**Kick-off: hand-guided, air-balanced manipulator arm, floor-standing**

A machine rental firm wants a pneumatic balancing arm to hire out by the week to machine shops, where people now lift castings and fixtures by hand. Operators change daily, units get knocked, and a forklift moves them between sites. We plan 120 a year.

**The work**
- Payload 50 kg. Each job handles one part of constant weight.
- Greatest reach 2.2 m from the machine's upright axis. It must also work as close in as 1.0 m.
- Every part carries a lifting stud: a collar 30 mm across and 40 mm high, over a neck 20 mm across and 30 mm long. The collar's underside lies anywhere from 120 mm to 1.1 m above the floor.
- The arm may go round the same way all shift. The load must turn through 300 degrees in the operator's hands.
- Lifting speed 0.4 m/s. Guiding the load up or down takes no more than 50 N.

**Safety**
- Parked, it stands still against a 100 N sideways push on the load.
- If the air fails, the load stays up and stays held. A hanging load can't be let go. Gripping and letting go are two-hand commands to ISO 13851.
- The stop control takes a palm's blow of 400 N.

**The site**
- Indoors, dusty, on concrete 200 mm thick. Clear height 3.0 m, footprint at most 650 x 650 mm.
- Dry air at 5 to 7 bar, up to 650 Nl/min, through a G1/2 thread. Nothing electric: many workplaces have no spare outlet.
- Complete machine under 350 kg.
- The firm's other end tools must bolt on: six M8 on a 95 mm circle.

Depot fitters must be able to service it with ordinary tools.

The designer's answer:

**What 50 kg at 2.2 m does to the floor**

The load alone makes 50 x 9.81 x 2.23 = 1.09 kN m about the upright axis. The arm's own weight about doubles that, so I design for 2.2 kN m in any direction.

A free-standing base loses at once. At the brief's limits, 350 kg of machine and 50 kg of load on a 650 mm square resist only 400 x 9.81 x 0.325 = 1.3 kN m. The machine must therefore be anchored. The base plate is 550 mm square and 20 mm thick, with M16 anchors on a 440 mm square. With the arm over a corner, one anchor sees about 2.2 / 0.62 = 3.5 kN.

**A rigid arm, because a rope swings**

A rope balancer on a jib is lighter, but a 100 N push moves a 490 N load on 1.6 m of rope by about 0.3 m. The parked load has to stand still, so the arm is rigid down to the jaws.

It has a lifting arm of 1,080 mm, an upright elbow axis 150 mm further out, and a level forearm of 1,000 mm: 2,230 mm in all. A drop tube hangs from the forearm's end. The forearm lies on top of the elbow, so it clears the elbow's bracket as it folds back. At 135 degrees each way it brings the load in to 0.88 m with the arm level.

A single lifting bar would tilt the elbow axis, and the forearm would run downhill. A second bar 130 mm below the first keeps the axis upright. The pair swings from 32 degrees down to 35 up, which lifts 1,080 x (sin 32 + sin 35) = 1,190 mm.

**Balancing two weights with one cylinder**

A counterweight suits either the empty arm or the loaded one, not both. Air changes with a valve. Since each job has one part weight, two regulators are enough: empty and loaded.

The parallelogram makes the load's lever the bar's length, not the full reach. About 60 kg of arm and the 50 kg load hang outside the outer pivots: 110 x 9.81 x 1.08 = 1.17 kN m, or about 1.26 with the bars. A bought 160 mm cylinder pulls down a 300 mm tail behind the mast. Its rod side has 18,850 mm², so the regulators' stop at 2.5 bar gives 4.7 kN and 1.41 kN m. The loaded arm needs 2.2 bar.

Tail pin, main pivot and outer pivot lie on one line, and the cylinder stands almost upright. Load and lever then fall together as the bars tilt. The remaining error is largest at the top, 2 %, or about 23 N at the load. The rest of the 50 N is left for friction, hence a low-friction cylinder and ball bearings in all four pivots. The motion uses 331 of the 350 mm stroke, and polyurethane buffers meet the bars before the piston bottoms.

At 0.4 m/s the piston moves 0.11 m/s and draws about 400 Nl/min. A throttle limits the supply to 550.

**Bars, forearm and column**

With the forearm straight out, its moment about the outer pivots is 0.94 kN m. The level bars take it as a pull and a push of 0.94 / 0.13 = 7.2 kN, which grows to 8.8 kN at the top. The upper bar also bends. Where its 10 mm tail plates end, the 60 x 60 x 4 tube of S355 sees about 60 MPa. The forearm is 80 x 60 x 4. Sag, not strength, sets these sections.

The column is 168 x 4.5 mm. A hand hole weakens it, and what is left sees about 40 MPa; S235 yields at 235. The peak at the hole's edge reverses as the arm goes round. Fatigue there and at the tail plates' weld ends has to be worked out before release.

**Three joints turned by hand, held by springs**

Slew, elbow and wrist each turn in two opposed taper roller bearings with a lock nut and a seal. They have no motor or reducer. A 100 N push at full reach asks 223 N m of the slew joint.

Each joint has a steel disc and a floating caliper. Disc springs close it and air opens it, so lost air means parked. With a friction of 0.35 on two faces:
- slew: 2 x 0.35 x 2,800 N x 0.138 m = 270 N m
- elbow: 2 x 0.35 x 1,850 N x 0.113 m = 146 N m
- wrist: 2 x 0.35 x 600 N x 0.088 m = 37 N m

Each caliper floats along its disc's axis, so both pads bear even if a laser-cut disc isn't quite true. A frame, the stop's horns or two short guides take the drag.

**Holding a stud that may be greasy**

I want the grip to survive without air. The bought gripper's spring gives 400 N. On two rubber pads with a friction of 0.5 that carries 400 N, less than the load's 490. So each finger ends in a notched lip that closes round the neck under the collar. The lips carry the load, and the pads only steady it.

**Air logic instead of electronics**

A stop, a failing supply or a shut inlet closes a blocking valve at the cylinder and vents the brakes. The gripper's valve stays as it was put. It has no override by hand, as a key would open the jaws even with a load hanging. A part that is let down after the air has failed therefore stays gripped until the supply is back. Gripping needs a guarded button on each of two boxes, 262 mm apart, through a two-hand block.

To let go, the operator holds both buttons with the knob at "release". The load sinks until it stands, and only when the cylinder's pressure drops under 1.4 bar do the jaws open. The loaded setting can be chosen only while the jaws stand at the collar's width.

**Hoses round endless turns**

The supply enters the column's back and passes a rotary union under the hollow slew spindle, so slewing has no end. A tank on the mast bridges dips in the supply. One 25 mm sleeve with the signal tubes runs from the control box along the upper bar and forearm to the drop tube, with slack at each joint. The wrist stops at 170 degrees each way to spare it.

**Making 120 a year**

That volume doesn't repay patterns or dies. The structure is laser-cut plate and sawn tube, MAG-welded. Flanges are faced and bearing seats finished after welding, so distortion is cut away. Each pivot pin's head floats in its far plate, so the welded gap needn't be exact. Spindles are turned and ground. Calipers and fingers are milled aluminium. Cylinders, valves, bearings and gripper are bought.

**Putting it up and looking after it**

The pedestal is anchored and levelled first. Then come slew housing, mast, fork, bars, elbow, cylinder, forearm, wrist, drop tube, handle, gripper, tank and control box, nearly all with socket or hexagon screws. A hatch reaches the union. Once the caliper is off its disc, a brake's fixed pad comes out through the puck's bore. A screw frees each brake without air.

**Check against the brief**

- Payload: met by calculation, 1.41 kN m against 1.26.
- Reach: met with the arm level, 2,230 mm. It shrinks to 2,035 mm at the top and 2,066 mm at the bottom.
- Close work: met, 0.88 m at worst.
- Collar height: met, 95 to 1,286 mm.
- Stud: met. The open lips clear the 30 mm collar by at least 2.7 mm, and their 20 mm of height fits the 30 mm neck.
- Turning: met, endless at the mast and 340 degrees at the wrist.
- Speed: to be tested; the air flow allows it.
- Guiding force: to be tested with the damper; geometry takes 23 N.
- Parked push: met by calculation square to the arm, 121 N at full reach, if the push passes within 0.37 m of the wrist's axis. The slew joint slips if the pads' friction falls under 0.29, so dusty pads are to be tested. Missed along the arm when the bars are tilted: even after a stop the trapped air yields, and the load moves a few centimetres. A spring-closed lock on the cylinder's rod, set with the brakes but opened only once the air carries the load again, must stop this and the slow sinking named below; the cylinder gets longer, so its foot and the balance have to be worked out again.
- Air failure: provided in the air logic, to be tested.
- Release: provided in the air logic, to be tested, but missed in two cases. The jaws also open if the arm, not the load, comes to rest on its lower stop or an obstacle, or if the hanging part weighs less than about 5 kg, which leaves the cylinder under 1.4 bar. The release signal must also pass a valve at the gripper that a hanging part's weight keeps shut; its tubes need room in the sleeve.
- Two-hand command: an ISO 13851 type IIIA block is fitted; the whole layout is to be tested.
- Stop's blow: met by calculation for the steel, under 100 MPa in the handle's tubes and about 71 MPa in the wrist's spindle, against 235 at least. Not shown for the bought ABS box, whose two upper screw inserts see about 165 N each: its maker must confirm box and button, or a metal box replace it.
- Footprint: met on the floor, 550 x 550 mm. Higher up, the cylinder and its valves sweep a radius of about 0.41 m as the mast turns. That is outside the 650 mm square: does the limit hold there too?
- Knocks: not shown. The cylinder's valves stand out bare and need a guard.
- Clear height: met, about 2.65 m with the sleeve.
- Floor: 3.5 kN an anchor, set 125 mm deep in the 200 mm slab; pull-out to be tested on site.
- Air supply: met for flow, 550 Nl/min for the lift through G1/2. The brakes open at 4.5 bar, which leaves 0.5 bar for losses at the low end; to be tested.
- No electrics: met, all valves work by air, by hand or by the magnet on the gripper's piston.
- Dust: the three upright joints have lip seals and the pivots sealed bearings; to be tested.
- Mass: estimates run from 260 to 300 kg, and the rod lock, damper and valves' guard come on top; to be weighed with them.
- Tool flange: met for the bolts, six M8 on 95 mm. Another tool must also send the "held" signal, or the loaded setting can't be chosen, and it needs its own weight-held valve for the release signal.
- Service: met for valves, hoses and brake pads; missed for the bearings, which need hook spanners and a puller. Can each depot keep these tools?

Some weak spots remain. The lift has no brake: trapped air holds it, so it is springy and can sink slowly through a leak. If a 50 kg part is lost, a dump valve vents the cylinder, but by estimate the tool still springs up 0.2 to 0.3 m at up to 1 m/s. The lips and the gripper's spring are there to prevent that. An oil damper beside the cylinder must also stop such a jump, with a valve that shuts off its oil at about 0.7 m/s, well above the 0.4 x 550 / 400 = 0.55 m/s at which the throttle lets a load rise; at 0.4 m/s its drag and all friction have to fit within the 27 N that the geometry leaves for guiding. Every new site needs anchors, and the base has no fork pockets, so the machine has to travel on a pallet. It can tip there, so a bolt-on frame with fork pockets must carry it, its width worked out for the folded arm.

To the buyer: the model that follows doesn't have the rod lock, the weight-held valve at the gripper, the damper, the transport frame and the valves' guard yet. We can't release the machine until these five are proven, the stop's box is confirmed or replaced, and the sums and tests listed above are passed; the anchors' pull-out is tested at each site before use. We also need your answers on the footprint and the depot's tools before release.

design.py (build123d, millimetres) builds the pieces and their assembly, and ends with product, the parts list, where each made piece names the folder of its shop programs. Its other words: bodies: what moves as one, the first standing still; joins: how the copies of a body hold; joints: a tree, each at 0 in the pose drawn; holds_by: the pair that keeps a setting, or hand, or load; stops: copies that meet at the end of a range; loops: pins that close a linkage; cables: drawn only; order: each copy with the way it comes from, and how far; show: about six seconds of the product at work; stands: false if it is held, hung or bolted down; mounted: what a wall, door or bench holds; carries: the load of its use; yearly: how many are made in a year; spec: the ratings, loads, sizes and flows of such a product; drives: what moves each axis; tools: tool points with their payload. Part 1 of 4:

FILE: design.py
"""Floor-mounted pneumatic balancing manipulator, 50 kg at 2.2 m."""

import math
from functools import cache

from build123d import *


SLEW = -37.5  # main arm from +x
DIP = 31  # main arm below level
ELBOW = 58  # forearm from the main arm
WRIST = 18  # handle from the forearm
LIFT_DOWN, LIFT_UP, ELBOW_SWING, WRIST_SWING = 32, 35, 135, 170  # from level, and each way from straight

# Skeleton
PIVOT_Z = 1830  # upper main pivot over the floor
BAR = 1080  # both bars, between centres
BAR_PITCH = 130
TAIL = 300
ELBOW_X = 150  # elbow axis beyond the outer pivots
FOREARM = 1000

# Pedestal
BASE, BASE_T, BASE_R, BASE_HOLE = 550, 20, 30, 150
ANCHOR_PITCH, ANCHOR_HOLE = 220, 18  # for M16 anchors
JACK_OFFSET = 155
COLUMN_D, COLUMN_WALL = 168, 4.5
PEDESTAL_TOP = 708
FLANGE_D, FLANGE_T, FLANGE_PCD, FLANGE_HOLE = 280, 18, 245, 13.5
COLUMN_L = PEDESTAL_TOP - FLANGE_T - BASE_T
GUSSET_T, GUSSET_H, GUSSET_W, GUSSET_TOP, GUSSET_TOE, GUSSET_ARC = 8, 370, 200, 15, 22, 640
RIB_T, RIB_H, RIB_W, RIB_TOE = 8, 100, 34, 7
INLET_Z, INLET_D, INLET_L, INLET_OUT = 480, 32, 36, 22  # air inlet at the column's back
HATCH_Z, HATCH_D, HATCH_H, HATCH_ARC, HATCH_T, HATCH_SCREWS = 610, 80, 112, 68, 2, (-48, 48)  # hand hole over it, for hose and union
G18, G14, G12, G34 = 9.73, 13.16, 20.96, 26.44  # ISO 228 pipe threads
PITCH = {4: 0.7, 5: 0.8, 6: 1, 8: 1.25, 10: 1.5, 12: 1.75, 16: 2, 35: 1.5, 36: 2, 50: 1.5, 80: 2, G18: 0.907, G14: 1.337, G12: 1.814, G34: 1.814}
CLEAR = {4: 4.5, 5: 5.5, 6: 6.6, 8: 9, 10: 11, 12: 13.5}
SINK_M6, COUNTERBORE = 13.6, 11  # for M6 screws to ISO 10642 and ISO 4762
CORNER_R = 6  # corners of small plates
LEAD = 1  # lead-in chamfers
SLIP = 0.1  # play of a pilot, off the shaft
TIGHT, EASY = 0.02, -0.02  # ground seats of the bearing cones: m6 for one that is pressed on, g6 for one that slides
WAIST, RAMP = 1, 2  # between its seats a spindle is so much thinner, and runs out over this length
UNDERCUT_R, UNDERCUT_DEEP = 1, 0.3  # at the shoulder of a ground seat
WELD_GAP = 0.4  # a cut hole is so much larger than what is welded into it

# Taper roller bearings to ISO 355: bore, outside, width, cone, cup, rollers
SLEW_BEARING = (80, 140, 28.25, 26, 22, 21)  # 30216
ELBOW_BEARING = (50, 80, 20, 20, 15.5, 24)  # 32010
WRIST_BEARING = (35, 55, 14, 14, 11.5, 27)  # 32907
SLEW_SEAL, ELBOW_SEAL, WRIST_SEAL = (100, 120, 12), (60, 80, 8), (42, 55, 7)  # DIN 3760
SEAL_LEAD, SEAL_LEAD_ANGLE = {SLEW_SEAL: 5.5, ELBOW_SEAL: 4, WRIST_SEAL: 3.5}, 20  # ISO 6194: a seal's land begins so much thinner
SLEW_NUT, ELBOW_NUT, WRIST_NUT = (80, 105, 15), (50, 70, 11), (35, 52, 8)  # DIN 981
WASHER_RING, WASHER_D, WASHER_T, WASHER_TABS, KEYWAY_W, KEYWAY_DEEP = 44, 57, 1.25, 15, 6, 2.5  # tab washer MB 7 and its keyway, DIN 5406

# Slew joint, heights over the pedestal's top
HOUSING_D, HOUSING_H, HOUSING_BORE, SPIGOT = 172, 154, 128, 4
HOUSING_NECK, HOUSING_SPIGOT = 168, 166  # in its own flange, and in the pedestal's
SLEW_LOW, SLEW_HIGH = 50, 128  # the cups' shoulders
DISC_T, SLEW_DISC = 6, 310
CAP_H, CAP_PCD, CAP_BORE = 34, 156, 132
CAP_Z = HOUSING_H + DISC_T
TURNTABLE_Z, TURNTABLE_D, TURNTABLE_T, MAST_PCD = 206, 272, 16, 236
SLEW_PILOT, PILOT_L, SLEW_PCD, SLEW_TAP, TURNTABLE_SPIGOT, FOOT_BORE = 50, 8, 73, 24, 100, 94  # the turntable is screwed onto the spindle's end
SPINDLE_END, SPINDLE_BORE, SPINDLE_WEB = 2, 40, 26
UNION_D, UNION_FLATS = 44, 36
SLEW_NIPPLE_Z = 90

# Mast, heights over the floor
PLATE_T = 14
FOOT_Z = PEDESTAL_TOP + TURNTABLE_Z + TURNTABLE_T
FOOT_REACH, FOOT_W, FOOT_R = 350, 120, 20
BRAKE_EAR, EAR_OUT = (90, 104, 12), 15  # length, width, corner; its middle beyond the pads
MAST_D, MAST_WALL, MAST_L = 194, 4, 582
MAST_Z = FOOT_Z + PLATE_T
HEAD_D, HEAD_PCD, HEAD_BORE = 250, 220, 150
DOWEL, DOWEL_TIGHT, DOWEL_FREE = 8, 7.98, 8.3  # ISO 8734 m6, its reamed seat and its free hole
FORK_Z = MAST_Z + MAST_L + PLATE_T
MAST_PORT_Z, GROMMET_HOLE = 1030, 25
STRAP_L, STRAP_W, STRAP_T, STRAP_HOLES, STRAP_PITCH = 180, 40, 8, 152, 280
GEAR_Z = 1230  # middle of tank and control box
CYLINDER_X, CYLINDER_Z = -265, 985  # so placed that the balance is even over the lift
LUG_T, LUG_GAP, LUG_R = 10, 32, 30
CHEEK_T, CHEEK_GAP, CHEEK_W, CHEEK_H, CHEEK_R = 12, 94, 180, 416, 25
CHEEK_Z = FORK_Z + PLATE_T
TIE_L, TIE_X = 110, -15
STOP_L, STOP_T, BUFFER_D, BUFFER_H, STRIKE_W, STRIKE_T = 60, 12, 60, 20, 56, 10  # lift stops
LOW_STOP_AT, HIGH_STOP_AT = 125, 110  # along the lower and the upper bar

# Parallelogram
BAR_SIDE, BAR_WALL, BAR_R = 60, 4, 7
BOSS_D, BOSS_L, BOSS_BORE = 80, 88, 54
PIVOT_BEARING = (30, 62, 16)  # 6206-2RS
PIN_D, PIN_HEAD, PIN_PLAY, PIN_TAP, PIN_LEAD, PIN_SHORT = 30, 36, 0.02, 14, 0.5, 1
PIN_L = CHEEK_GAP + 2 * CHEEK_T
COVER_D, COVER_T, COVER_HOLES = 60, 5, 46
SPACER_D, SPACER_PLAY, COLLAR_W = 38, 0.5, 4  # between a pivot's inner rings
TAIL_T, TAIL_R, TAIL_HUB, TAIL_NOSE, TAIL_LAP = 10, 36, 52, 24, 330
BAR_CLIPS = (300, 620, 930)  # the last is a branch

# Lift cylinder, tie-rod type
BORE, STROKE, BARREL_D, CAP_SIDE, CAP_L, PISTON_L = 160, 350, 168, 180, 56, 34
BODY_L = 2 * CAP_L + PISTON_L + STROKE
ROD_D, TIE_ROD_PITCH, REAR_EYE, ROD_OUT, ROD_NUT, ROD_EYE, ROD_THREAD = 40, 140, 45, 24, 14, 85, 60
EYE_D, EYE_W, EYE_BALL, EYE_BALL_W = 64, 20, 40.7, 22  # both eyes have a spherical bearing GE 30, ISO 12240-1
CLOSED = REAR_EYE + BODY_L + ROD_OUT + ROD_NUT + ROD_EYE  # between the pins, drawn in

# Elbow, heights over the upper outer pivot
LOBE_R, SIDE_TOP, SIDE_BOTTOM, SIDE_FRONT = 40, 16, -72, 202
SIDE_HEEL, SIDE_WAIST, SIDE_NECK, SIDE_BROW = 32, (84, -92), 44, 26
HEEL_R, WAIST_R, NECK_R, BROW_R = 28, 40, 20, 20
LINE_HOLE, LINE_AT = 16, (58, -84)
BLOCK_BACK, BLOCK_FRONT, BLOCK_TOP, BLOCK_BOTTOM, BLOCK_BORE = -75, 60, 30, -80, 72
ELBOW_LOW, ELBOW_HIGH = -44, -2  # the cups' shoulders
LID_T, LID_X, LID_Y, LID_EDGE = 3, 45, 33, 11
ELBOW_DISC, ELBOW_DISC_BORE, DISC_PCD = 260, 80, 140
HUB_Z, HUB_D, HUB_T, HUB_PCD = 50, 160, 16, 130
ELBOW_PILOT, ELBOW_PCD, ELBOW_TAP, HUB_SPIGOT, HUB_SPIGOT_H, ROOT_BORE = 14, 40, 20, 66, 3, 60  # the hub is screwed onto the spindle's end
DOG_T, DOG_IN, DOG_OUT = 25, 92, 112  # under the disc, opposite the forearm
HORN_Z, HORN_T = 17, 25  # the stop on the block's front; its horns flank the caliper
BUMPER_D, BUMPER_H, BUMPER_X, BUMPER_TAP = 25, 15, 78, 12
KEEPER_T, KEEPER_TAP = 6, 12  # across the horns' ends
FOREARM_Z = HUB_Z + HUB_T + PLATE_T

# Forearm and wrist, heights over the forearm's underside
FORE_W, FORE_H, FORE_WALL, FORE_R = 60, 80, 4, 7
FORE_BACK, FORE_TIP, FORE_ROUND, END_T, END_INSET = 72, 44, 28, 3, 1.5
FORE_CLIPS = (50, 80, 480, 840, 960)  # the last is a branch
TOOL_D, TOOL_T, TOOL_PCD, TOOL_PILOT = 115, 12, 95, 25
WRIST_D, WRIST_END, WRIST_BORE, TIP_BORE = 65, -112, 49, 54
TIP_T, TIP_SEAT = 16, 8  # the tip flange is deep enough for the wrist's nut to stand clear above its housing
WRIST_LOW, WRIST_HIGH, WRIST_TOP = -84, -26, -1
WRIST_HUB_Z, WRIST_DISC = -120, 210
WRIST_FILLET, KEY_HOLE = 3, 10  # spindle and flange are one piece
ARM_T, ARM_W, ARM_ROOT, ARM_ROOT_W, ARM_FLARE = 12, 62, 18, 40, 60
WRIST_PEG_R, PEG_OUT = 46, 9
DROP_D, DROP_WALL, DROP_L = 63, 4, 910
DROP_Z = WRIST_HUB_Z - 2 * TOOL_T - DISC_T
DROP_CLIP = -590  # the sleeve ends here; above, it is free to wind round the tube

# Spring brakes, heights over the disc's middle. Each caliper floats, its upper pad lying on the disc
PAD_D, PAD_T, PAD_IN, PAD_AIR, PUCK_L = 30, 7.5, 17, 1.5, 13
UPPER_PAD_D = 29  # it goes in and out through the puck's bore
CALIPER_TOP, CALIPER_R, THROAT, THROAT_R, JAW_LOW, CALIPER_TAP = 26, 7, 26, 6.5, -6, 14
JAW_HIGH = DISC_T / 2 + PAD_T
ARM_CALIPER, WRIST_CALIPER = (64, 46, -26, 48, 6), (52, 44, -18, 40, 5)  # width, back, bottom, and pitch and thread of the cylinder's screws
BRAKE_SIZES = [(ARM_CALIPER, 62, 88, 16), (ARM_CALIPER, 62, 68, 16), (WRIST_CALIPER, 52, 43, 12)]  # slew, elbow, wrist: caliper, and its cylinder's side, length and rod
GUIDE_PLAY, END_PLAY, WINDOW_R, FLOAT = 0.1, 0.5, 6.5, 3  # play of puck, guides and calipers along the disc's rim, and of a caliper toward it
SHORT_GUIDE, SHORT_GUIDES = (16, 8.5, 20), [(10, -17), (10, 17)]  # of the wrist's caliper: diameter, bore, length; places
SLEW_BRAKE_AT = 145  # behind the housing
FRAME_Z, FRAME_T, FRAME_W, FRAME_IN, FRAME_OUT = 10, 20, 100, -44, 60  # round the slew's caliper
HANGER_X, HANGER_W, HANGER_SCREWS = 32, 50, (32, 82)  # between that frame and the foot plate

# Handle
CLAMP_Z, CLAMP_H, CLAMP_W, CLAMP_BACK, CLAMP_EAR, CLAMP_SPLIT, CLAMP_FLAT, CLAMP_BOLTS = -735, 60, 104, 40, 25, 1, 44, 88
CLAMP_KNEE, CLAMP_R, CLAMP_TAP = 34.5, 8.5, 12
STAY, STAY_WALL, STAY_R, POST_DEEP, POST_SHORT = 30, 2, 3, 20, 6
LOOP_X, LOOP_Z, LOOP_W, LOOP_H, LOOP_D, LOOP_WALL, LOOP_R = 285, -708, 320, 405, 22, 2, 36
PENDANT_W, PENDANT_H, PENDANT_DEEP, PENDANT_HOLES = 70, 130, 55, (44, 110)
TAB_L, TAB_W, TAB_T, TAB_HOLE, TAB_EDGE = 32, 20, 4, 18, 8  # the hole from the bow's axis, and from the tab's end
HAND_BOX_AT, STOP_BOX_AT = (TAB_HOLE + (PENDANT_HOLES[0] - LOOP_W) / 2, -94), (100, TAB_HOLE + (PENDANT_HOLES[1] - LOOP_H) / 2)
PLATE_LAP, CONTROL_PLAY = 6, 2  # the stop box's plate beyond the bow's axis, and its holes over the controls
BEZEL_D, BEZEL_H, BUTTON, KNOB, MUSHROOM = 28, 6, (22, 11), (22, 16), (40, 22)  # diameter and height
GUARD_D, GUARD_WALL, GUARD_H = 36, 2, 31  # ISO 13851: the two-hand buttons lie 262 apart, 270 by a cord over their guards, which keep an elbow out
HAND_CONTROLS = [((-10, 24), BUTTON), ((14, -10), BUTTON), ((2, -44), KNOB)]  # two-hand button, "load", "grip or release"
STOP_CONTROLS = [((17, -28), BUTTON), ((-15, -6), KNOB), ((0, 36), MUSHROOM)]  # two-hand button, brakes, stop

# Gripper, heights under the tool flange
ADAPTER_T, GRIPPER_PITCH = 16, 36  # screws
GRIPPER_W, GRIPPER_L, GRIPPER_H, RAIL_L, RAIL_W, RAIL_H, JAW_DROP, JAW_STROKE = 44, 90, 60, 125, 54, 26, 3, 13
FINGER_IN, FINGER_T, FINGER_W, FINGER_L, FINGER_FOOT, FINGER_FOOT_T, FINGER_BOLT, FINGER_R = 30, 18, 34, 112, 42, 22, 58, 4.5
LIP, LIP_H, GRIP_T, GRIP_W, GRIP_L, GRIP_UP = 15, 20, 5, 30, 76, 5
NOTCH_TIP, NOTCH_R = 24.5, 3.5  # a square vee, that closes round a neck of 20 as the pads grip its collar of 30
FUNNEL, FUNNEL_ANGLE = 8, 30  # leads the open lips onto the collar
FEELER_Z, FEELER_T, FEELER_HOLES, FEELER_TAP, FEELER_FEED = -17, 14, 18, 8, 3  # the part valve, on the gripper's far side

# Tank, control box and hoses
TANK_D, TANK_L, TANK_FOOT, TANK_SPARES = 130, 360, 8, (-80, -130)  # two spare ports, plugged
BOX_W, BOX_H, BOX_DEEP, SHEET, BEND_R, CORNER_GAP, RELIEF = 260, 350, 168, 1.5, 1.5, 0.2, 2
COVER_LIP, COVER_PLAY, COVER_SCREWS, COVER_SCREW_IN, CLINCH_HOLE = 26, 0.5, 160, 15, 6.4
PANEL_W, PANEL_H, PANEL_T = 230, 320, 5
SLEEVE_D, CLIP_AXIS, CLIP_BASE, CLIP_L, BRANCH_L = 25, 17.5, 4.75, 22, 44
MAIN_D, LINE_D, BUNDLE_D, SIGNAL_D = 10, 10, 12, 4  # supply in the box, single hoses outside it, a sheath of four signal tubes, a signal tube
KNOB_HOLE, GAUGE_HOLE, GAUGE_OFF = 36, 46, 50
GLAND_AT, GLAND_HOLE, BULKHEAD_HOLE = (-70, 55), 32.5, 21  # x and depth on the top wall
TANK_PORT, FILTER_PORT = (105, 98), (40, 120)  # y and depth on the front wall
BRAKE_LINE_PORT, BOOSTER_PORT = (-45, 85), (88, 125)  # x and depth on the bottom wall
CYLINDER_LINES = [(y, 95) for y in (-140, -95, -50, -5)] + [(y, 128) for y in (-28, 18)]  # y and depth on the rear wall: blocking valve, booster, to and from the load sensor, metering and dump valve
REGULATORS = [(-5, 75), (75, 75)]  # empty, loaded
# Selector and load relay, load permit and load memory, shuttle and gripper valve, pilot valve and brake relay, two-hand valve and supply sensor
LOGIC = [(x, y) for y in (30, -6, -42, -78, -114) for x in (70, 0)]
MANIFOLD_AT, TANK_GAUGE_UP, JUNCTION_AT = (-62, 20), 10, (-70, -92)
VALVE_FOOT, VALVE_HOLES, REGULATOR_HOLES, JUNCTION_HOLES, MANIFOLD_HOLES = 5.5, 50, 64, 62, 136


def n7(d):
    """The bore that grips a bearing's outer ring, in the middle of its tolerance."""
    return d - (0.04 if d > 120 else 0.03)


def polar(r, *angles):
    return [(r * math.cos(math.radians(a)), r * math.sin(math.radians(a))) for a in angles]


def circle_of(pcd, count, start=0):
    return polar(pcd / 2, *[start + 360 * k / count for k in range(count)])


def corners(x, y):
    return [(-x, -y), (x, -y), (x, y), (-x, y)]


def pair_at(centres, span, along=(1, 0)):
    return [(x + s * span / 2 * along[0], y + s * span / 2 * along[1]) for x, y in centres for s in (-1, 1)]


def cover_screws(pivots):
    return pair_at(pivots, COVER_HOLES, (0, 1))


# Hole patterns
ANCHORS = corners(ANCHOR_PITCH, ANCHOR_PITCH)
ANCHOR_HOLES = ANCHORS + polar(ANCHOR_PITCH, 0, 90, 180, 270)
JACKS = corners(ANCHOR_PITCH, JACK_OFFSET) + corners(JACK_OFFSET, ANCHOR_PITCH)
DIAGONALS = (45, 135, 225, 315)
PEDESTAL_BOLTS = circle_of(FLANGE_PCD, 8, 22.5)
CAP_SCREWS = circle_of(CAP_PCD, 6)
MAST_BOLTS = circle_of(MAST_PCD, 8, 22.5)
TURNTABLE_SCREWS = circle_of(SLEW_PCD, 8, 22.5)
FORK_BOLTS = circle_of(HEAD_PCD, 6)
FORK_DOWELS = circle_of(HEAD_PCD, 2, 90)
SLEW_BRAKE = Rot(0, 0, SLEW_BRAKE_AT) * Pos(SLEW_DISC / 2 - PAD_IN, 0)
FRAME_SCREWS = [(HANGER_X + x, y) for x, y in corners(HANGER_SCREWS[0] / 2, HANGER_SCREWS[1] / 2)]
EAR_SCREWS = [tuple((SLEW_BRAKE * Pos(*p)).position)[:2] for p in FRAME_SCREWS]
FORK_PIVOTS = [(0, PIVOT_Z - CHEEK_Z), (0, PIVOT_Z - CHEEK_Z - BAR_PITCH)]
ELBOW_PIVOTS = [(0, 0), (0, -BAR_PITCH)]
LID_SCREWS = corners(LID_X, LID_Y)
SPINDLE_SCREWS = circle_of(ELBOW_PCD, 6, 30)
DISC_SCREWS = circle_of(DISC_PCD, 8, 22.5)
ROOT_BOLTS = polar(HUB_PCD / 2, 45, 90, 135, 225, 270, 315)
TIP_BOLTS = polar(TOOL_PCD / 2, 50, 130, 230, 310)
TOOL_BOLTS = circle_of(TOOL_PCD, 6, 30)
WRIST_PEG, KEY_AT = polar(WRIST_PEG_R, 180), polar(TOOL_PCD / 2, 0)
GRIPPER_SCREWS = corners(GRIPPER_PITCH / 2, GRIPPER_PITCH / 2)
CLAMP_SCREWS = [(y, z) for y in (-CLAMP_BOLTS / 2, CLAMP_BOLTS / 2) for z in (-CLAMP_H / 3, 0, CLAMP_H / 3)]
FINGER_SCREWS = [(FINGER_BOLT, z) for z in (-FINGER_W / 4, FINGER_W / 4)]
BOX_SCREWS = corners(STRAP_HOLES / 2, STRAP_PITCH / 2)
VALVE_SCREWS = pair_at(REGULATORS, REGULATOR_HOLES) + pair_at(LOGIC, VALVE_HOLES) + pair_at([JUNCTION_AT], JUNCTION_HOLES) + pair_at([MANIFOLD_AT], MANIFOLD_HOLES, (0, 1))
ELBOW_BRAKE_X, WRIST_BRAKE_X = ELBOW_DISC / 2 - PAD_IN, WRIST_DISC / 2 - PAD_IN
KEEPER_SCREWS = pair_at([(0, 0)], (CHEEK_GAP + ARM_CALIPER[0]) / 2)
PENDANT_SCREWS = corners(PENDANT_HOLES[0] / 2, PENDANT_HOLES[1] / 2)
FEELER_SCREWS = pair_at([(0, 0)], FEELER_HOLES)
WRIST_GUIDES = [(WRIST_BRAKE_X + x, y) for x, y in SHORT_GUIDES]

UP, DOWN = (Align.CENTER, Align.CENTER, Align.MIN), (Align.CENTER, Align.CENTER, Align.MAX)


# Features that many pieces share
def facing(at, way, x=None):
    """A place at a point, its z pointing that way."""
    return Plane(origin=at, z_dir=way, x_dir=x).location


def core(m):
    """Tap drill for a thread."""
    return round(m - PITCH[m] + 0.001, 1)


def holes(points, d, plane=Plane.XY, depth=None):
    """Plain holes, right through or so deep under the plane."""
    with Locations(*[plane.location * Pos(*p) for p in points]):
        Cylinder(d / 2, depth or 600, align=DOWN if depth else Align.CENTER, mode=Mode.SUBTRACT)


def tapped(points, m, depth, plane):
    """Blind threads, drilled three pitches deeper."""
    holes(points, m, plane, depth)
    holes(points, core(m), plane, depth + 3 * PITCH[m])


def lead_in(points, d, plane, size=LEAD):
    with Locations(*[plane.location * Pos(*p) for p in points]):
        Cone(d / 2, d / 2 + size, size, align=DOWN, mode=Mode.SUBTRACT)


def underneath(z=0):
    """A face that looks down; its y is turned over."""
    return Plane(origin=(0, 0, z), x_dir=(1, 0, 0), z_dir=(0, 0, -1))


def register(d, depth, plane):
    """The seat of a spigot."""
    holes([(0, 0)], d, plane, depth)
    lead_in([(0, 0)], d, plane)


def stepped(steps, inside=False, edge=LEAD):
    """(radius, z) along steps of (diameter, from, to), z rising, with a chamfer at both ends."""
    points = list(dict.fromkeys((d / 2, z) for d, low, high in steps for z in (low, high)))
    (r0, z0), (r1, z1), off = points[0], points[-1], edge if inside else -edge
    return [(r0 + off, z0), (r0, z0 + edge), *points[1:-1], (r1, z1 - edge), (r1 + off, z1)]


def section(outside, inside=None):
    """Half the section of a turned piece."""
    with BuildSketch(Plane.XZ) as half:
        Polygon(*outside, *(inside or [(0, outside[0][1]), (0, outside[-1][1])])[::-1], align=None)
    return half.sketch


def outline(*points):
    """A polygon; a third number rounds that corner."""
    with BuildSketch() as shape:
        Polygon(*[p[:2] for p in points], align=None)
        for x, y, r in (p for p in points if len(p) == 3):
            fillet(shape.vertices().sort_by_distance((x, y, 0))[0], r)
    return shape.sketch if shape.sketch.faces()[0].normal_at().Z > 0 else Sketch([-shape.sketch.faces()[0]])


def box_section(w, h, wall, r):
    with BuildSketch(Plane.YZ) as shape:
        RectangleRounded(w, h, r)
        RectangleRounded(w - 2 * wall, h - 2 * wall, r - wall, mode=Mode.SUBTRACT)
    return shape.sketch


def tube(d, wall, length):
    Cylinder(d / 2, length, align=UP)
    Cylinder(d / 2 - wall, length, align=UP, mode=Mode.SUBTRACT)


def hexagon(flats, low, high):
    with BuildSketch(Plane.XY.offset(low)) as shape:
        RegularPolygon(flats / 2, 6, major_radius=False)
    extrude(shape.sketch, amount=high - low)


def rod(d, low, high, at=Location(), mode=Mode.ADD):
    with Locations(at * Pos(0, 0, low)):
        Cylinder(d / 2, high - low, align=UP, mode=mode)


def block(x, y, low, high, at=Location(), r=0, mode=Mode.ADD):
    with BuildSketch(Plane(at * Pos(0, 0, low))) as shape:
        RectangleRounded(x, y, r) if r else Rectangle(x, y)
    extrude(shape.sketch, amount=high - low, mode=mode)


# Pedestal
def make_base_plate():
    with BuildPart() as plate:
        block(BASE, BASE, 0, BASE_T, r=BASE_R)
        holes([(0, 0)], BASE_HOLE)
        holes(ANCHOR_HOLES, ANCHOR_HOLE)
        holes(JACKS, 12)
    return plate.part


def make_column():
    with BuildPart() as column:
        tube(COLUMN_D, COLUMN_WALL, COLUMN_L)
        for d, z in ((INLET_D + WELD_GAP, INLET_Z), (HATCH_D, HATCH_Z), *[(4, HATCH_Z + up) for up in HATCH_SCREWS]):
            rod(d, 0, COLUMN_D, facing((0, 0, z - BASE_T), (0, 1, 0)), Mode.SUBTRACT)
    return column.part


def make_hatch():
    """Rolled to the column."""
    centre = HATCH_T + COLUMN_D / 2
    with BuildPart() as hatch:
        with BuildSketch(Plane.YZ):
            Rectangle(HATCH_H, HATCH_T, align=(Align.CENTER, Align.MIN))
        revolve(axis=Axis((0, 0, centre), (0, -1, 0)), revolution_arc=HATCH_ARC)
        for y in HATCH_SCREWS:
            rod(CLEAR[4], 0, COLUMN_D, Pos(0, y, centre) * Rot(0, 180 - HATCH_ARC / 2, 0), Mode.SUBTRACT)
    return hatch.part


INLET_OUTSIDE, INLET_INSIDE = stepped([(INLET_D, 0, INLET_L)]), [(G12 / 2, 0), (G12 / 2, INLET_L)]


def make_inlet_socket():
    with BuildPart() as socket:
        revolve(section(INLET_OUTSIDE, INLET_INSIDE), Axis.Z)
    return socket.part


def make_gusset():
    with BuildPart() as gusset:
        with BuildSketch():
            with BuildLine():
                Polyline((GUSSET_TOP, GUSSET_H), (0, GUSSET_H), (0, GUSSET_TOP), (GUSSET_TOP, 0), (GUSSET_W, 0), (GUSSET_W, GUSSET_TOE))
                RadiusArc((GUSSET_W, GUSSET_TOE), (GUSSET_TOP, GUSSET_H), GUSSET_ARC)
            make_face()
        extrude(amount=GUSSET_T, dir=(0, 0, 1))
    return gusset.part


def make_rib():
    with BuildPart() as rib:
        extrude(outline((RIB_TOE, 0), (RIB_W, 0), (RIB_W, RIB_TOE), (RIB_TOE, RIB_H), (0, RIB_H), (0, RIB_TOE)), amount=RIB_T)
    return rib.part


def make_pedestal_flange():
    with BuildPart() as flange:
        with BuildSketch():
            Circle(UNION_D / 2 + 1)
            Rectangle(UNION_FLATS + 1, FLANGE_D, mode=Mode.INTERSECT)  # its flats keep the air union from turning
        window = extrude(amount=FLANGE_T, mode=Mode.PRIVATE)
        Cylinder(FLANGE_D / 2, FLANGE_T, align=UP)
        add(window, mode=Mode.SUBTRACT)
        register(HOUSING_SPIGOT, SPIGOT + 1, Plane.XY.offset(FLANGE_T))
        holes(PEDESTAL_BOLTS, FLANGE_HOLE)
    return flange.part


# Slew joint
HOUSING_OUTSIDE = stepped([(HOUSING_SPIGOT - SLIP, -SPIGOT, 0), (HOUSING_NECK, 0, FLANGE_T), (HOUSING_D, FLANGE_T, HOUSING_H)])
HOUSING_INSIDE = stepped([(n7(SLEW_BEARING[1]), -SPIGOT, SLEW_LOW), (HOUSING_BORE, SLEW_LOW, SLEW_HIGH), (n7(SLEW_BEARING[1]), SLEW_HIGH, HOUSING_H)], True)
CAP_TAP = 18


def make_slew_housing():
    with BuildPart() as housing:
        revolve(section(HOUSING_OUTSIDE, HOUSING_INSIDE), Axis.Z)
        tapped(CAP_SCREWS, 6, CAP_TAP, Plane.XY.offset(HOUSING_H))
        rod(6, 0, HOUSING_D, facing((0, 0, SLEW_NIPPLE_Z), (0, 1, 0)), Mode.SUBTRACT)
    return housing.part


def make_housing_flange():
    with BuildPart() as flange:
        tube(FLANGE_D, (FLANGE_D - HOUSING_NECK - WELD_GAP) / 2, FLANGE_T)
        holes(PEDESTAL_BOLTS, FLANGE_HOLE)
    return flange.part


def make_slew_disc():
    with BuildPart() as disc:
        tube(SLEW_DISC, (SLEW_DISC - SLEW_BEARING[1] - WELD_GAP) / 2, DISC_T)
        holes(CAP_SCREWS, CLEAR[6])
    return disc.part


SEAL_SEAT = CAP_H - SLEW_SEAL[2] - 1
CAP_OUTSIDE = stepped([(SLEW_BEARING[1] - SLIP, -DISC_T - 3, 0), (HOUSING_D, 0, CAP_H)])
CAP_INSIDE = stepped([(CAP_BORE, -DISC_T - 3, SEAL_SEAT - 4), (SLEW_SEAL[1] - 8, SEAL_SEAT - 4, SEAL_SEAT), (SLEW_SEAL[1], SEAL_SEAT, CAP_H)], True)


def make_seal_cap():
    with BuildPart() as cap:
        revolve(section(CAP_OUTSIDE, CAP_INSIDE), Axis.Z)
        holes(CAP_SCREWS, CLEAR[6])
    return cap.part


RELIEF_W, RELIEF_DEEP = 4, 1.5  # thread run-out


def lead_length(seal):
    return round(SEAL_LEAD[seal] / 2 / math.tan(math.radians(SEAL_LEAD_ANGLE)), 1)


def upright_spindle(bearing, seal, end, low, high, top, pilot):
    """Thread, sliding seat, waist, pressed seat, the seal's land with its lead-in, and pilot. The cups' shoulders lie at low and high."""
    d, width = bearing[0], bearing[2]
    return stepped([(d, end, low - width - 1), (d + EASY, low - width + 1, low), (d - WAIST, low + RAMP, high - RAMP), (d + TIGHT, high, high + width),
                    (seal[0], high + width, top - lead_length(seal)), (seal[0] - SEAL_LEAD[seal], top, top), (pilot - SLIP, top, top + PILOT_L)], edge=1.3)


SLEW_THREAD, SLEW_SHOULDER, SLEW_TOP = SLEW_LOW - SLEW_BEARING[2], SLEW_HIGH + SLEW_BEARING[2], TURNTABLE_Z + PILOT_L
SLEW_SPINDLE = upright_spindle(SLEW_BEARING, SLEW_SEAL, SPINDLE_END, SLEW_LOW, SLEW_HIGH, TURNTABLE_Z, SLEW_PILOT)


def relief(d, z):
    """The groove in which a spindle's thread ends, just under the cone's back."""
    with BuildSketch(Plane.XZ) as groove:
        with Locations((d / 2, z)):
            Rectangle(2 * RELIEF_DEEP, RELIEF_W)
    revolve(groove.sketch, Axis.Z, mode=Mode.SUBTRACT)


def undercut(d, z):
    """A round groove beside a shoulder: the grinding wheel runs out in it, and it eases the notch."""
    with BuildSketch(Plane.XZ) as groove:
        with Locations((d / 2 - UNDERCUT_DEEP + 2 * UNDERCUT_R, z)):
            SlotOverall(4 * UNDERCUT_R, 2 * UNDERCUT_R)
    revolve(groove.sketch, Axis.Z, mode=Mode.SUBTRACT)


def make_slew_spindle():
    with BuildPart() as spindle:
        revolve(section(SLEW_SPINDLE), Axis.Z)
        relief(SLEW_BEARING[0], SLEW_THREAD)
        undercut(SLEW_BEARING[0], SLEW_SHOULDER - UNDERCUT_R)
        rod(SPINDLE_BORE, SPINDLE_END + SPINDLE_WEB, SLEW_TOP, mode=Mode.SUBTRACT)  # the supply tube rises through it
        holes([(0, 0)], G12)
        tapped(TURNTABLE_SCREWS, 12, SLEW_TAP, Plane.XY.offset(TURNTABLE_Z))
    return spindle.part


def hub_profiles(d, t, spigot, high, bore):
    """Outside and inside of a flange that is screwed onto a spindle."""
    return [(d / 2, 0), *stepped([(d, 0, t), (spigot - SLIP, t, t + high)], edge=LEAD / 2)[2:]], stepped([(bore, 0, t + high)], True)


TURNTABLE = hub_profiles(TURNTABLE_D, TURNTABLE_T, TURNTABLE_SPIGOT, SPIGOT, SLEW_PILOT)


def make_turntable():
    with BuildPart() as flange:
        revolve(section(*TURNTABLE), Axis.Z)
        holes(MAST_BOLTS, 12)
        holes(TURNTABLE_SCREWS, CLEAR[12])
    return flange.part


# Mast and fork
def pivot_holes(pivots, t=CHEEK_T):
    holes(pivots, PIN_HEAD)
    lead_in(pivots, PIN_HEAD, Plane.XY.offset(t), PIN_LEAD)
    holes(cover_screws(pivots), 5)


def make_foot_plate():
    with BuildPart() as plate:
        with BuildSketch():
            Circle(TURNTABLE_D / 2)
            with Locations((-FOOT_REACH / 2, 0)):
                RectangleRounded(FOOT_REACH, FOOT_W, FOOT_R)
            with Locations(SLEW_BRAKE * Pos(EAR_OUT, 0)):
                RectangleRounded(*BRAKE_EAR)  # carries the slew brake
        extrude(amount=PLATE_T)
        holes([(0, 0)], FOOT_BORE)
        register(TURNTABLE_SPIGOT, SPIGOT + 1, underneath())
        holes(MAST_BOLTS, CLEAR[12])
        holes(EAR_SCREWS, CLEAR[8])
    return plate.part


def make_mast_tube():
    with BuildPart() as mast:
        tube(MAST_D, MAST_WALL, MAST_L)
        rod(GROMMET_HOLE, 0, MAST_D, facing((0, 0, MAST_PORT_Z - MAST_Z), (0, 1, 0)), Mode.SUBTRACT)
    return mast.part


def make_mast_flange():
    with BuildPart() as flange:
        tube(HEAD_D, (HEAD_D - HEAD_BORE) / 2, PLATE_T)
        holes(FORK_BOLTS, 10)
        holes(FORK_DOWELS, DOWEL_TIGHT)
    return flange.part


LUG_ROOT = -math.sqrt((MAST_D / 2) ** 2 - (LUG_GAP / 2) ** 2)  # where the lug's inner edge meets the mast
LUG_EYE = (CYLINDER_X, CYLINDER_Z - MAST_Z)


def make_cylinder_lug():
    back, top = CYLINDER_X - LUG_R - 2, LUG_EYE[1] + LUG_R
    with BuildPart() as lug:
        extrude(outline((back, 0), (LUG_ROOT - RIB_TOE, 0), (LUG_ROOT, RIB_TOE), (LUG_ROOT, top), (back, top, LUG_R)), amount=LUG_T)
        pivot_holes([LUG_EYE], LUG_T)
    return lug.part


STRAP_SCREWS = pair_at([(0, 0)], STRAP_HOLES)


def make_strap():
    with BuildPart() as strap:
        block(STRAP_L, STRAP_W, 0, STRAP_T, r=5)
        holes(STRAP_SCREWS, 8)
    return strap.part


def make_fork_base():
    with BuildPart() as plate:
        Cylinder(HEAD_D / 2, PLATE_T, align=UP)
        holes(FORK_BOLTS, CLEAR[10])
        holes(FORK_DOWELS, DOWEL_FREE)
    return plate.part


def make_fork_cheek():
    half = CHEEK_W / 2
    with BuildPart() as cheek:
        extrude(outline((-half, 0), (half, 0), (half, CHEEK_H, CHEEK_R), (-half, CHEEK_H, CHEEK_R)), amount=CHEEK_T)
        pivot_holes(FORK_PIVOTS)
    return cheek.part


def make_fork_tie():
    with BuildPart() as tie:
        Box(TIE_L, CHEEK_GAP, CHEEK_T, align=UP)
    return tie.part


def make_stop_plate():
    with BuildPart() as plate:
        Box(STOP_L, CHEEK_GAP, STOP_T, align=UP)
        holes([(0, 0)], 10)
    return plate.part


def make_strike_plate():
    """It leads a buffer's blow into the bar's side walls."""
    with BuildPart() as plate:
        block(STOP_L, STRIKE_W, 0, STRIKE_T, r=CORNER_R)
    return plate.part


# Parallelogram
COPE = 28  # a bar's tube ends so far from the pivot, and is coped to the boss


def make_bar_tube():
    with BuildPart() as bar:
        extrude(Pos(COPE, 0) * box_section(BAR_SIDE, BAR_SIDE, BAR_WALL, BAR_R), amount=BAR - 2 * COPE)
        holes([(0, 0), (BAR, 0)], BOSS_D, Plane.XZ)
        holes([(x, 0) for x in BAR_CLIPS], 4, Plane.XY.offset(BAR_SIDE / 2), 2 * BAR_WALL)  # for clips above, vents below
    return bar.part


BOSS_SEAT = BOSS_L / 2 - PIVOT_BEARING[2]
BOSS_OUTSIDE = stepped([(BOSS_D, -BOSS_L / 2, BOSS_L / 2)])
BOSS_INSIDE = stepped([(n7(PIVOT_BEARING[1]), -BOSS_L / 2, -BOSS_SEAT), (BOSS_BORE, -BOSS_SEAT, BOSS_SEAT), (n7(PIVOT_BEARING[1]), BOSS_SEAT, BOSS_L / 2)], True)


def make_boss():
    with BuildPart() as boss:
        revolve(section(BOSS_OUTSIDE, BOSS_INSIDE), Axis.Z)
    return boss.part


def make_tail_plate():
    eyes = [(-TAIL, TAIL_R), (0, TAIL_HUB), (TAIL_LAP, TAIL_NOSE)]
    with BuildPart() as plate:
        with BuildSketch():
            for x, r in eyes:
                with Locations((x, 0)):
                    Circle(r)
            for (x0, r0), (x1, r1) in zip(eyes, eyes[1:]):  # tangents from eye to eye
                s = (r0 - r1) / (x1 - x0)
                c = math.sqrt(1 - s * s)
                Polygon((x0 + r0 * s, -r0 * c), (x1 + r1 * s, -r1 * c), (x1 + r1 * s, r1 * c), (x0 + r0 * s, r0 * c), align=None)
        extrude(amount=TAIL_T)
        holes([(0, 0)], BOSS_D + WELD_GAP)
        pivot_holes([(-TAIL, 0)], TAIL_T)
    return plate.part


# Each pin: the width over its two plates, and the width of the bearings that it clamps
PIVOT_PIN, FOOT_PIN, TAIL_PIN = (PIN_L, BOSS_L), (LUG_GAP + 2 * LUG_T, EYE_BALL_W), (BAR_SIDE + 2 * TAIL_T, EYE_BALL_W)


def pin_profile(across, clamped):
    head, shoulder = PIN_HEAD - PIN_PLAY, -clamped / 2
    return stepped([(head, -across / 2, shoulder - PIN_LEAD), (head - 2 * PIN_LEAD, shoulder, shoulder), (PIN_D - PIN_PLAY, shoulder, across / 2 - PIN_SHORT)])


def headed_pin(across, clamped):
    """One screw draws head, inner rings and bush against the cover on the near plate. The head floats in the far plate, so the welded gap doesn't matter."""
    with BuildPart() as pin:
        revolve(section(pin_profile(across, clamped)), Axis.Z)
        undercut(PIN_D, UNDERCUT_R - clamped / 2)
        tapped([(0, 0)], 6, PIN_TAP, Plane.XY.offset(across / 2 - PIN_SHORT))
    return pin.part


def make_pivot_pin():
    return headed_pin(*PIVOT_PIN)


def make_tail_pin():
    return headed_pin(*TAIL_PIN)


def make_foot_pin():
    return headed_pin(*FOOT_PIN)


def bush_profiles(across, clamped):
    length = (across - clamped) / 2
    return stepped([(PIN_HEAD - PIN_PLAY, 0, length)], edge=PIN_LEAD), stepped([(PIN_D, 0, length)], True, PIN_LEAD)


def pin_bush(pin):
    """It carries the pin's end in the near plate."""
    with BuildPart() as bush:
        revolve(section(*bush_profiles(*pin)), Axis.Z)
    return bush.part


def make_pivot_bush():
    return pin_bush(PIVOT_PIN)


def make_tail_bush():
    return pin_bush(TAIL_PIN)


def make_pivot_cover():
    with BuildPart() as cover:
        Cylinder(COVER_D / 2, COVER_T, align=UP)
        holes([(0, 0)], CLEAR[6])
        holes(cover_screws([(0, 0)]), CLEAR[5])
    return cover.part


SPACER_OUTSIDE = stepped([(SPACER_D, -BOSS_SEAT, -COLLAR_W / 2), (BOSS_BORE - 2 * SPACER_PLAY, -COLLAR_W / 2, COLLAR_W / 2), (SPACER_D, COLLAR_W / 2, BOSS_SEAT)], edge=PIN_LEAD)
SPACER_INSIDE = stepped([(PIN_D + SPACER_PLAY, -BOSS_SEAT, BOSS_SEAT)], True, PIN_LEAD)


def make_bearing_spacer():
    """It keeps the screw's force off the balls; its collar holds it in line for the pin."""
    with BuildPart() as spacer:
        revolve(section(SPACER_OUTSIDE, SPACER_INSIDE), Axis.Z)
    return spacer.part


# Elbow
def make_elbow_cheek():
    low, r = -BAR_PITCH - LOBE_R, LOBE_R - 4
    with BuildPart() as cheek:
        extrude(outline((-LOBE_R, LOBE_R, r), (-LOBE_R, low, r), (SIDE_HEEL, low, HEEL_R), (*SIDE_WAIST, WAIST_R), (SIDE_FRONT, SIDE_BOTTOM, CORNER_R), (SIDE_FRONT, SIDE_TOP, CORNER_R),
                        (SIDE_NECK, SIDE_TOP, NECK_R), (SIDE_BROW, LOBE_R, BROW_R)), amount=CHEEK_T)
        pivot_holes(ELBOW_PIVOTS)
        holes([LINE_AT], LINE_HOLE)
        for face in (Plane.XY.offset(CHEEK_T), Plane.XY.reverse()):  # no edge cuts the brake's hose
            lead_in([(0, 0)], LINE_HOLE, face.shift_origin((*LINE_AT, face.origin.Z)))
    return cheek.part


LID_TAP, NIPPLE_TAP, ELBOW_NIPPLE = 12, 9, (0, -68)  # the grease rises through both bearings


def make_elbow_block():
    top, bottom = Plane.XY.offset(BLOCK_TOP), underneath(BLOCK_BOTTOM)
    with BuildPart() as housing:
        block(BLOCK_FRONT - BLOCK_BACK, CHEEK_GAP, BLOCK_BOTTOM, BLOCK_TOP, Pos((BLOCK_FRONT + BLOCK_BACK) / 2, 0))
        holes([(0, 0)], BLOCK_BORE)
        for face, depth in ((top, BLOCK_TOP - ELBOW_HIGH), (bottom, ELBOW_LOW - BLOCK_BOTTOM)):
            register(n7(ELBOW_BEARING[1]), depth, face)
        tapped(LID_SCREWS, 6, LID_TAP, bottom)
        holes([ELBOW_NIPPLE], 6, Plane.YZ.offset(BLOCK_FRONT), NIPPLE_TAP)
        holes([ELBOW_NIPPLE], core(6), Plane.YZ.offset(BLOCK_FRONT), BLOCK_FRONT)
    return housing.part


def make_elbow_lid():
    with BuildPart() as lid:
        block(2 * (LID_X + LID_EDGE), 2 * (LID_Y + LID_EDGE), 0, LID_T, r=CORNER_R)
        holes(LID_SCREWS, CLEAR[6])
    return lid.part


ELBOW_THREAD, ELBOW_SHOULDER, ELBOW_END = ELBOW_LOW - ELBOW_BEARING[2], ELBOW_HIGH + ELBOW_BEARING[2], BLOCK_BOTTOM + 2
ELBOW_SPINDLE = upright_spindle(ELBOW_BEARING, ELBOW_SEAL, ELBOW_END, ELBOW_LOW, ELBOW_HIGH, HUB_Z, ELBOW_PILOT)
ELBOW_HUB = hub_profiles(HUB_D, HUB_T, HUB_SPIGOT, HUB_SPIGOT_H, ELBOW_PILOT)


def make_elbow_spindle():
    with BuildPart() as spindle:
        revolve(section(ELBOW_SPINDLE), Axis.Z)
        relief(ELBOW_BEARING[0], ELBOW_THREAD)
        undercut(ELBOW_BEARING[0], ELBOW_SHOULDER - UNDERCUT_R)
        tapped(SPINDLE_SCREWS, 10, ELBOW_TAP, Plane.XY.offset(HUB_Z))
    return spindle.part


def make_elbow_hub():
    with BuildPart() as hub:
        revolve(section(*ELBOW_HUB), Axis.Z)
        holes(SPINDLE_SCREWS, CLEAR[10])
        holes(ROOT_BOLTS, 10)
        holes(DISC_SCREWS, 6)
    return hub.part


def make_elbow_disc():
    with BuildPart() as disc:
        tube(ELBOW_DISC, (ELBOW_DISC - ELBOW_DISC_BORE) / 2, DISC_T)
        holes(DISC_SCREWS, CLEAR[6])
        with Locations(*DISC_SCREWS):
            Cone(SINK_M6 / 2, CLEAR[6] / 2, (SINK_M6 - CLEAR[6]) / 2, align=UP, mode=Mode.SUBTRACT)
    return disc.part


def make_elbow_dog():
    """Each flank lies flat on its bumper at the end of the swing. It is welded where the pads never run."""
    flank = 180 - ELBOW_SWING
    tip = (CHEEK_GAP / 2 + BUMPER_H) / math.sin(math.radians(flank))
    with BuildPart() as dog:
        with BuildSketch():
            Polygon((tip, 0), *[(tip + x, y) for x, y in polar(DOG_OUT, -flank, flank)], align=None)
            Circle(DOG_OUT, mode=Mode.INTERSECT)
            Circle(DOG_IN, mode=Mode.SUBTRACT)
        extrude(amount=DOG_T)
    return dog.part


HORN_END = ELBOW_BRAKE_X + ARM_CALIPER[1]
HORN_FACES = [Plane((BUMPER_X, side * CHEEK_GAP / 2, HORN_T / 2), x_dir=(1, 0, 0), z_dir=(0, side, 0)) for side in (-1, 1)]
HORN_ENDS = Plane((HORN_END, 0, HORN_T / 2), x_dir=(0, 1, 0), z_dir=(1, 0, 0))


def horns(stock=0):
    """The stop's outline, with so much left in its slot."""
    out, inner = CHEEK_GAP / 2, ARM_CALIPER[0] / 2 - stock
    side = [(BLOCK_FRONT, out), (HORN_END, out), (HORN_END, inner), (ELBOW_BRAKE_X - inner, inner, WINDOW_R)]
    return outline(*[(x, -y, *r) for x, y, *r in side], *side[::-1])


def make_elbow_stop():
    """The caliper floats between its horns, which take the brake's drag just under the disc. Outside they carry the bumpers."""
    with BuildPart() as stop:
        extrude(horns(), amount=HORN_T)
        for face in HORN_FACES:
            tapped([(0, 0)], 6, BUMPER_TAP, face)
        tapped(KEEPER_SCREWS, 6, KEEPER_TAP, HORN_ENDS)
    return stop.part


def make_caliper_keeper():
    """It ties the horns, and shuts the caliper in."""
    with BuildPart() as keeper:
        block(CHEEK_GAP, HORN_T, 0, KEEPER_T, r=CORNER_R / 2)
        holes(KEEPER_SCREWS, CLEAR[6])
    return keeper.part


# Forearm
def make_root_flange():
    with BuildPart() as flange:
        tube(HUB_D, (HUB_D - ROOT_BORE) / 2, PLATE_T)
        register(HUB_SPIGOT, HUB_SPIGOT_H + 1, underneath())
        holes(ROOT_BOLTS, CLEAR[10])
    return flange.part


def make_forearm_tube():
    with BuildPart() as arm:
        extrude(Pos(-FORE_BACK, 0) * box_section(FORE_W, FORE_H, FORE_WALL, FORE_R), amount=FORE_BACK + FOREARM + FORE_TIP)
        side = outline((-FORE_BACK, -FORE_H), (2 * FOREARM, -FORE_H), (2 * FOREARM, FORE_H / 2 + END_INSET), (-FORE_BACK, FORE_H / 2 + END_INSET, FORE_ROUND))
        extrude(Plane.XZ * side, amount=FORE_W, both=True, mode=Mode.INTERSECT)
        holes([(x, 0) for x in FORE_CLIPS], 4, Plane.XY.offset(FORE_H / 2), 2 * FORE_WALL)
    return arm.part


ROOT_CAP_ARC, END_W = 72, FORE_W - 2 * END_INSET
ROOT_CAP_LEG = FORE_H + END_INSET - FORE_ROUND


def make_root_cap():
    """A strip that is rolled round the forearm's rounded heel."""
    with BuildPart() as cap:
        with BuildSketch(Plane.YZ) as end:
            Rectangle(END_W, END_T, align=(Align.CENTER, Align.MIN))
        extrude(amount=-ROOT_CAP_LEG)
        revolve(end.sketch, Axis((0, 0, END_T + FORE_ROUND), (0, -1, 0)), ROOT_CAP_ARC)
    return cap.part


def make_tip_cap():
    with BuildPart() as cap:
        block(FORE_H - 2 * END_INSET, END_W, 0, END_T, r=FORE_R - END_INSET)
    return cap.part


# Wrist and drop tube
def make_tip_flange():
    with BuildPart() as flange:
        tube(TOOL_D, (TOOL_D - TIP_BORE) / 2, TIP_T)
        register(WRIST_D, TIP_SEAT, underneath())
        holes(TIP_BOLTS, 8)
    return flange.part


def make_wrist_flange():
    with BuildPart() as flange:
        tube(TOOL_D, (TOOL_D - WRIST_D + SLIP - WELD_GAP) / 2, TOOL_T)
        holes(TIP_BOLTS, CLEAR[8])
    return flange.part


WRIST_RIM, WRIST_FLANGE_Z = SPIGOT - LEAD - TIP_T, -TIP_T - TOOL_T
WRIST_OUTSIDE = stepped([(WRIST_D - SLIP, WRIST_END, WRIST_RIM)])
WRIST_INSIDE = stepped([(n7(WRIST_BEARING[1]), WRIST_END, WRIST_LOW), (WRIST_BORE, WRIST_LOW, WRIST_HIGH), (n7(WRIST_BEARING[1]), WRIST_HIGH, WRIST_RIM)], True)


def make_wrist_housing():
    with BuildPart() as housing:
        revolve(section(WRIST_OUTSIDE, WRIST_INSIDE), Axis.Z)
    return housing.part


def make_brake_arm():
    end, half = WRIST_BRAKE_X + WRIST_CALIPER[0] / 2, ARM_W / 2
    with BuildPart() as arm:
        extrude(outline((ARM_ROOT, -ARM_ROOT_W / 2), (ARM_FLARE, -half), (end, -half, CORNER_R), (end, half, CORNER_R), (ARM_FLARE, half), (ARM_ROOT, ARM_ROOT_W / 2)), amount=ARM_T)
        holes([(0, 0)], WRIST_D - SLIP)
        holes(WRIST_GUIDES, SHORT_GUIDE[0])
        holes([(WRIST_PEG_R, 0)], DOWEL_TIGHT)
    return arm.part


WRIST_THREAD, WRIST_SHOULDER = WRIST_HIGH + WRIST_BEARING[2], WRIST_LOW - WRIST_BEARING[2]
WRIST_FACE, WRIST_RELIEF, KEYWAY_END = WRIST_HUB_Z - TOOL_T, WRIST_THREAD - RELIEF_W / 2, WRIST_THREAD - 1

WRIST_SPINDLE = stepped([(TOOL_PILOT, DROP_Z + TOOL_T - SPIGOT, WRIST_FACE), (TOOL_D, WRIST_FACE, WRIST_HUB_Z), (WRIST_SEAL[0], WRIST_HUB_Z, WRIST_SHOULDER - lead_length(WRIST_SEAL)),
                         (WRIST_SEAL[0] - SEAL_LEAD[WRIST_SEAL], WRIST_SHOULDER, WRIST_SHOULDER), (WRIST_BEARING[0] + EASY, WRIST_SHOULDER, WRIST_LOW), (WRIST_BEARING[0] - WAIST, WRIST_LOW + RAMP, WRIST_HIGH - RAMP),
                         (WRIST_BEARING[0] + EASY, WRIST_HIGH, WRIST_THREAD - 2), (WRIST_BEARING[0], WRIST_THREAD, WRIST_TOP)], edge=1.2)
PILOT_HOLE = TOOL_PILOT + WELD_GAP


def make_wrist_spindle():
    """Both cones slide on, as the load stands still on them."""
    with BuildPart() as spindle:
        revolve(section(WRIST_SPINDLE), Axis.Z)
        fillet(spindle.edges().filter_by(GeomType.CIRCLE).sort_by_distance((WRIST_SEAL[0] / 2, 0, WRIST_HUB_Z))[0], WRIST_FILLET)
        relief(WRIST_BEARING[0], WRIST_RELIEF)
        undercut(WRIST_BEARING[0], WRIST_SHOULDER + UNDERCUT_R)
        with BuildSketch(Plane.YZ.offset(WRIST_BEARING[0] / 2 - KEYWAY_DEEP)):  # for the washer that locks the nut on which the load hangs
            SlotCenterPoint((0, WRIST_TOP), (0, KEYWAY_END), KEYWAY_W)
        extrude(amount=KEYWAY_W, mode=Mode.SUBTRACT)
        holes(TOOL_BOLTS, 8)
        holes(WRIST_PEG, DOWEL_TIGHT)
        holes(KEY_AT, KEY_HOLE)  # turned under each of the housing's screws, it lets a driver through
    return spindle.part


def make_wrist_disc():
    with BuildPart() as disc:
        tube(WRIST_DISC, (WRIST_DISC - PILOT_HOLE) / 2, DISC_T)
        holes(TOOL_BOLTS, CLEAR[8])
    return disc.part


def make_tool_flange():
    with BuildPart() as flange:
        tube(TOOL_D, (TOOL_D - PILOT_HOLE) / 2, TOOL_T)
        holes(TOOL_BOLTS, CLEAR[8])
    return flange.part


DROP_HOLES = [(0, DROP_CLIP - DROP_Z + DROP_L)]


def make_drop_tube():
    with BuildPart() as drop:
        tube(DROP_D, DROP_WALL, DROP_L)
        holes(DROP_HOLES, 4, Plane.YZ.offset(DROP_D / 2), 2 * DROP_WALL)
    return drop.part


# Brakes
def brake_screws(size):
    return corners(size[3] / 2, size[3] / 2)


def caliper_plan(size, across=0, along=0, r=0):
    """A caliper seen from above, so much narrower and shorter."""
    w, back = size[:2]
    with BuildSketch() as plan:
        with Locations(((back - w / 2) / 2, 0)):
            RectangleRounded(w / 2 + back - along, w - across, r) if r else Rectangle(w / 2 + back - along, w - across)
    return plan.sketch


def caliper_body(size, plan):
    w, _, bottom, _, _ = size
    extrude(Pos(0, 0, bottom) * plan, amount=CALIPER_TOP - bottom)
    throat = outline((-w, JAW_LOW), (THROAT, JAW_LOW, THROAT_R), (THROAT, JAW_HIGH, THROAT_R), (-w, JAW_HIGH))
    extrude(Plane.XZ * throat, amount=w, both=True, mode=Mode.SUBTRACT)
    rod(PAD_D, bottom, 0, mode=Mode.SUBTRACT)  # this bore guides the puck and takes its drag
    lead_in([(0, 0)], PAD_D, underneath(bottom), LEAD / 2)
    holes([(0, 0)], 8, Plane.XY.offset(CALIPER_TOP), CALIPER_TOP)


def make_caliper():
    """It floats on its flanks: in a frame at the slew, between the stop's horns at the elbow."""
    with BuildPart() as caliper:
        caliper_body(ARM_CALIPER, caliper_plan(ARM_CALIPER, GUIDE_PLAY, END_PLAY, CALIPER_R))
        tapped(brake_screws(ARM_CALIPER), ARM_CALIPER[4], CALIPER_TAP, underneath(ARM_CALIPER[2]))
    return caliper.part


def make_wrist_caliper():
    with BuildPart() as caliper:
        caliper_body(WRIST_CALIPER, caliper_plan(WRIST_CALIPER))
        holes(brake_screws(WRIST_CALIPER), WRIST_CALIPER[4], Plane.XY, -WRIST_CALIPER[2])
        holes(SHORT_GUIDES, 8, Plane.XY.offset(CALIPER_TOP), CALIPER_TOP)
    return caliper.part


def frame_outline(stock=0):
    """With so much left in its window."""
    with BuildSketch() as shape:
        with Locations(((FRAME_IN + FRAME_OUT) / 2, 0)):
            RectangleRounded(FRAME_OUT - FRAME_IN, FRAME_W, CORNER_R)
        add(caliper_plan(ARM_CALIPER, 2 * stock, 2 * stock, WINDOW_R), mode=Mode.SUBTRACT)
    return shape.sketch


def make_caliper_frame():
    """It takes the slew brake's drag just above the disc."""
    with BuildPart() as frame:
        extrude(frame_outline(), amount=FRAME_T)
        holes(FRAME_SCREWS, 8)
    return frame.part


HANGER_H = TURNTABLE_Z + TURNTABLE_T - HOUSING_H - DISC_T / 2 - FRAME_Z - FRAME_T


def make_frame_hanger():
    with BuildPart() as hanger:
        block(HANGER_W, FRAME_W, 0, HANGER_H, Pos(HANGER_X, 0))
        holes(FRAME_SCREWS, CLEAR[8])
    return hanger.part


GUIDE_RADIUS = (SHORT_GUIDE[0] - GUIDE_PLAY) / 2
GUIDE_PROFILE = [(GUIDE_RADIUS - LEAD / 2, 0), (GUIDE_RADIUS, LEAD / 2), (GUIDE_RADIUS, SHORT_GUIDE[2])]


def make_short_guide():
    """Screwed to the wrist's caliper, it slides in the brake arm."""
    with BuildPart() as sleeve:
        revolve(section(GUIDE_PROFILE), Axis.Z)
        holes([(0, 0)], SHORT_GUIDE[1])
    return sleeve.part


# Handle
def clamp_half():
    ear, flat = CLAMP_W / 2, CLAMP_FLAT / 2
    side = [(CLAMP_BACK, flat, CORNER_R), (CLAMP_EAR, CLAMP_KNEE, CLAMP_R), (CLAMP_EAR, ear, CORNER_R / 2), (CLAMP_SPLIT, ear)]
    with BuildPart() as half:
        extrude(outline(*[(x, -y, *r) for x, y, *r in side[::-1]], *side), amount=CLAMP_H / 2, both=True)
        holes([(0, 0)], DROP_D)
    return half.part


def make_clamp_saddle():
    with BuildPart() as saddle:
        add(clamp_half())
        tapped(CLAMP_SCREWS, 6, CLAMP_TAP, Plane.YZ.offset(CLAMP_SPLIT).reverse())
    return saddle.part


def make_clamp_cap():
    with BuildPart() as cap:
        add(clamp_half())
        holes(CLAMP_SCREWS, CLEAR[6], Plane.YZ)
    return cap.part


STAY_L, STAY_VENT = LOOP_X - POST_DEEP / 2 - CLAMP_BACK, 4


def make_handle_stay():
    with BuildPart() as stay:
        extrude(box_section(STAY, STAY, STAY_WALL, STAY_R), amount=STAY_L)
        holes([(STAY_L / 2, 0)], STAY_VENT, Plane.XY, STAY)
    return stay.part
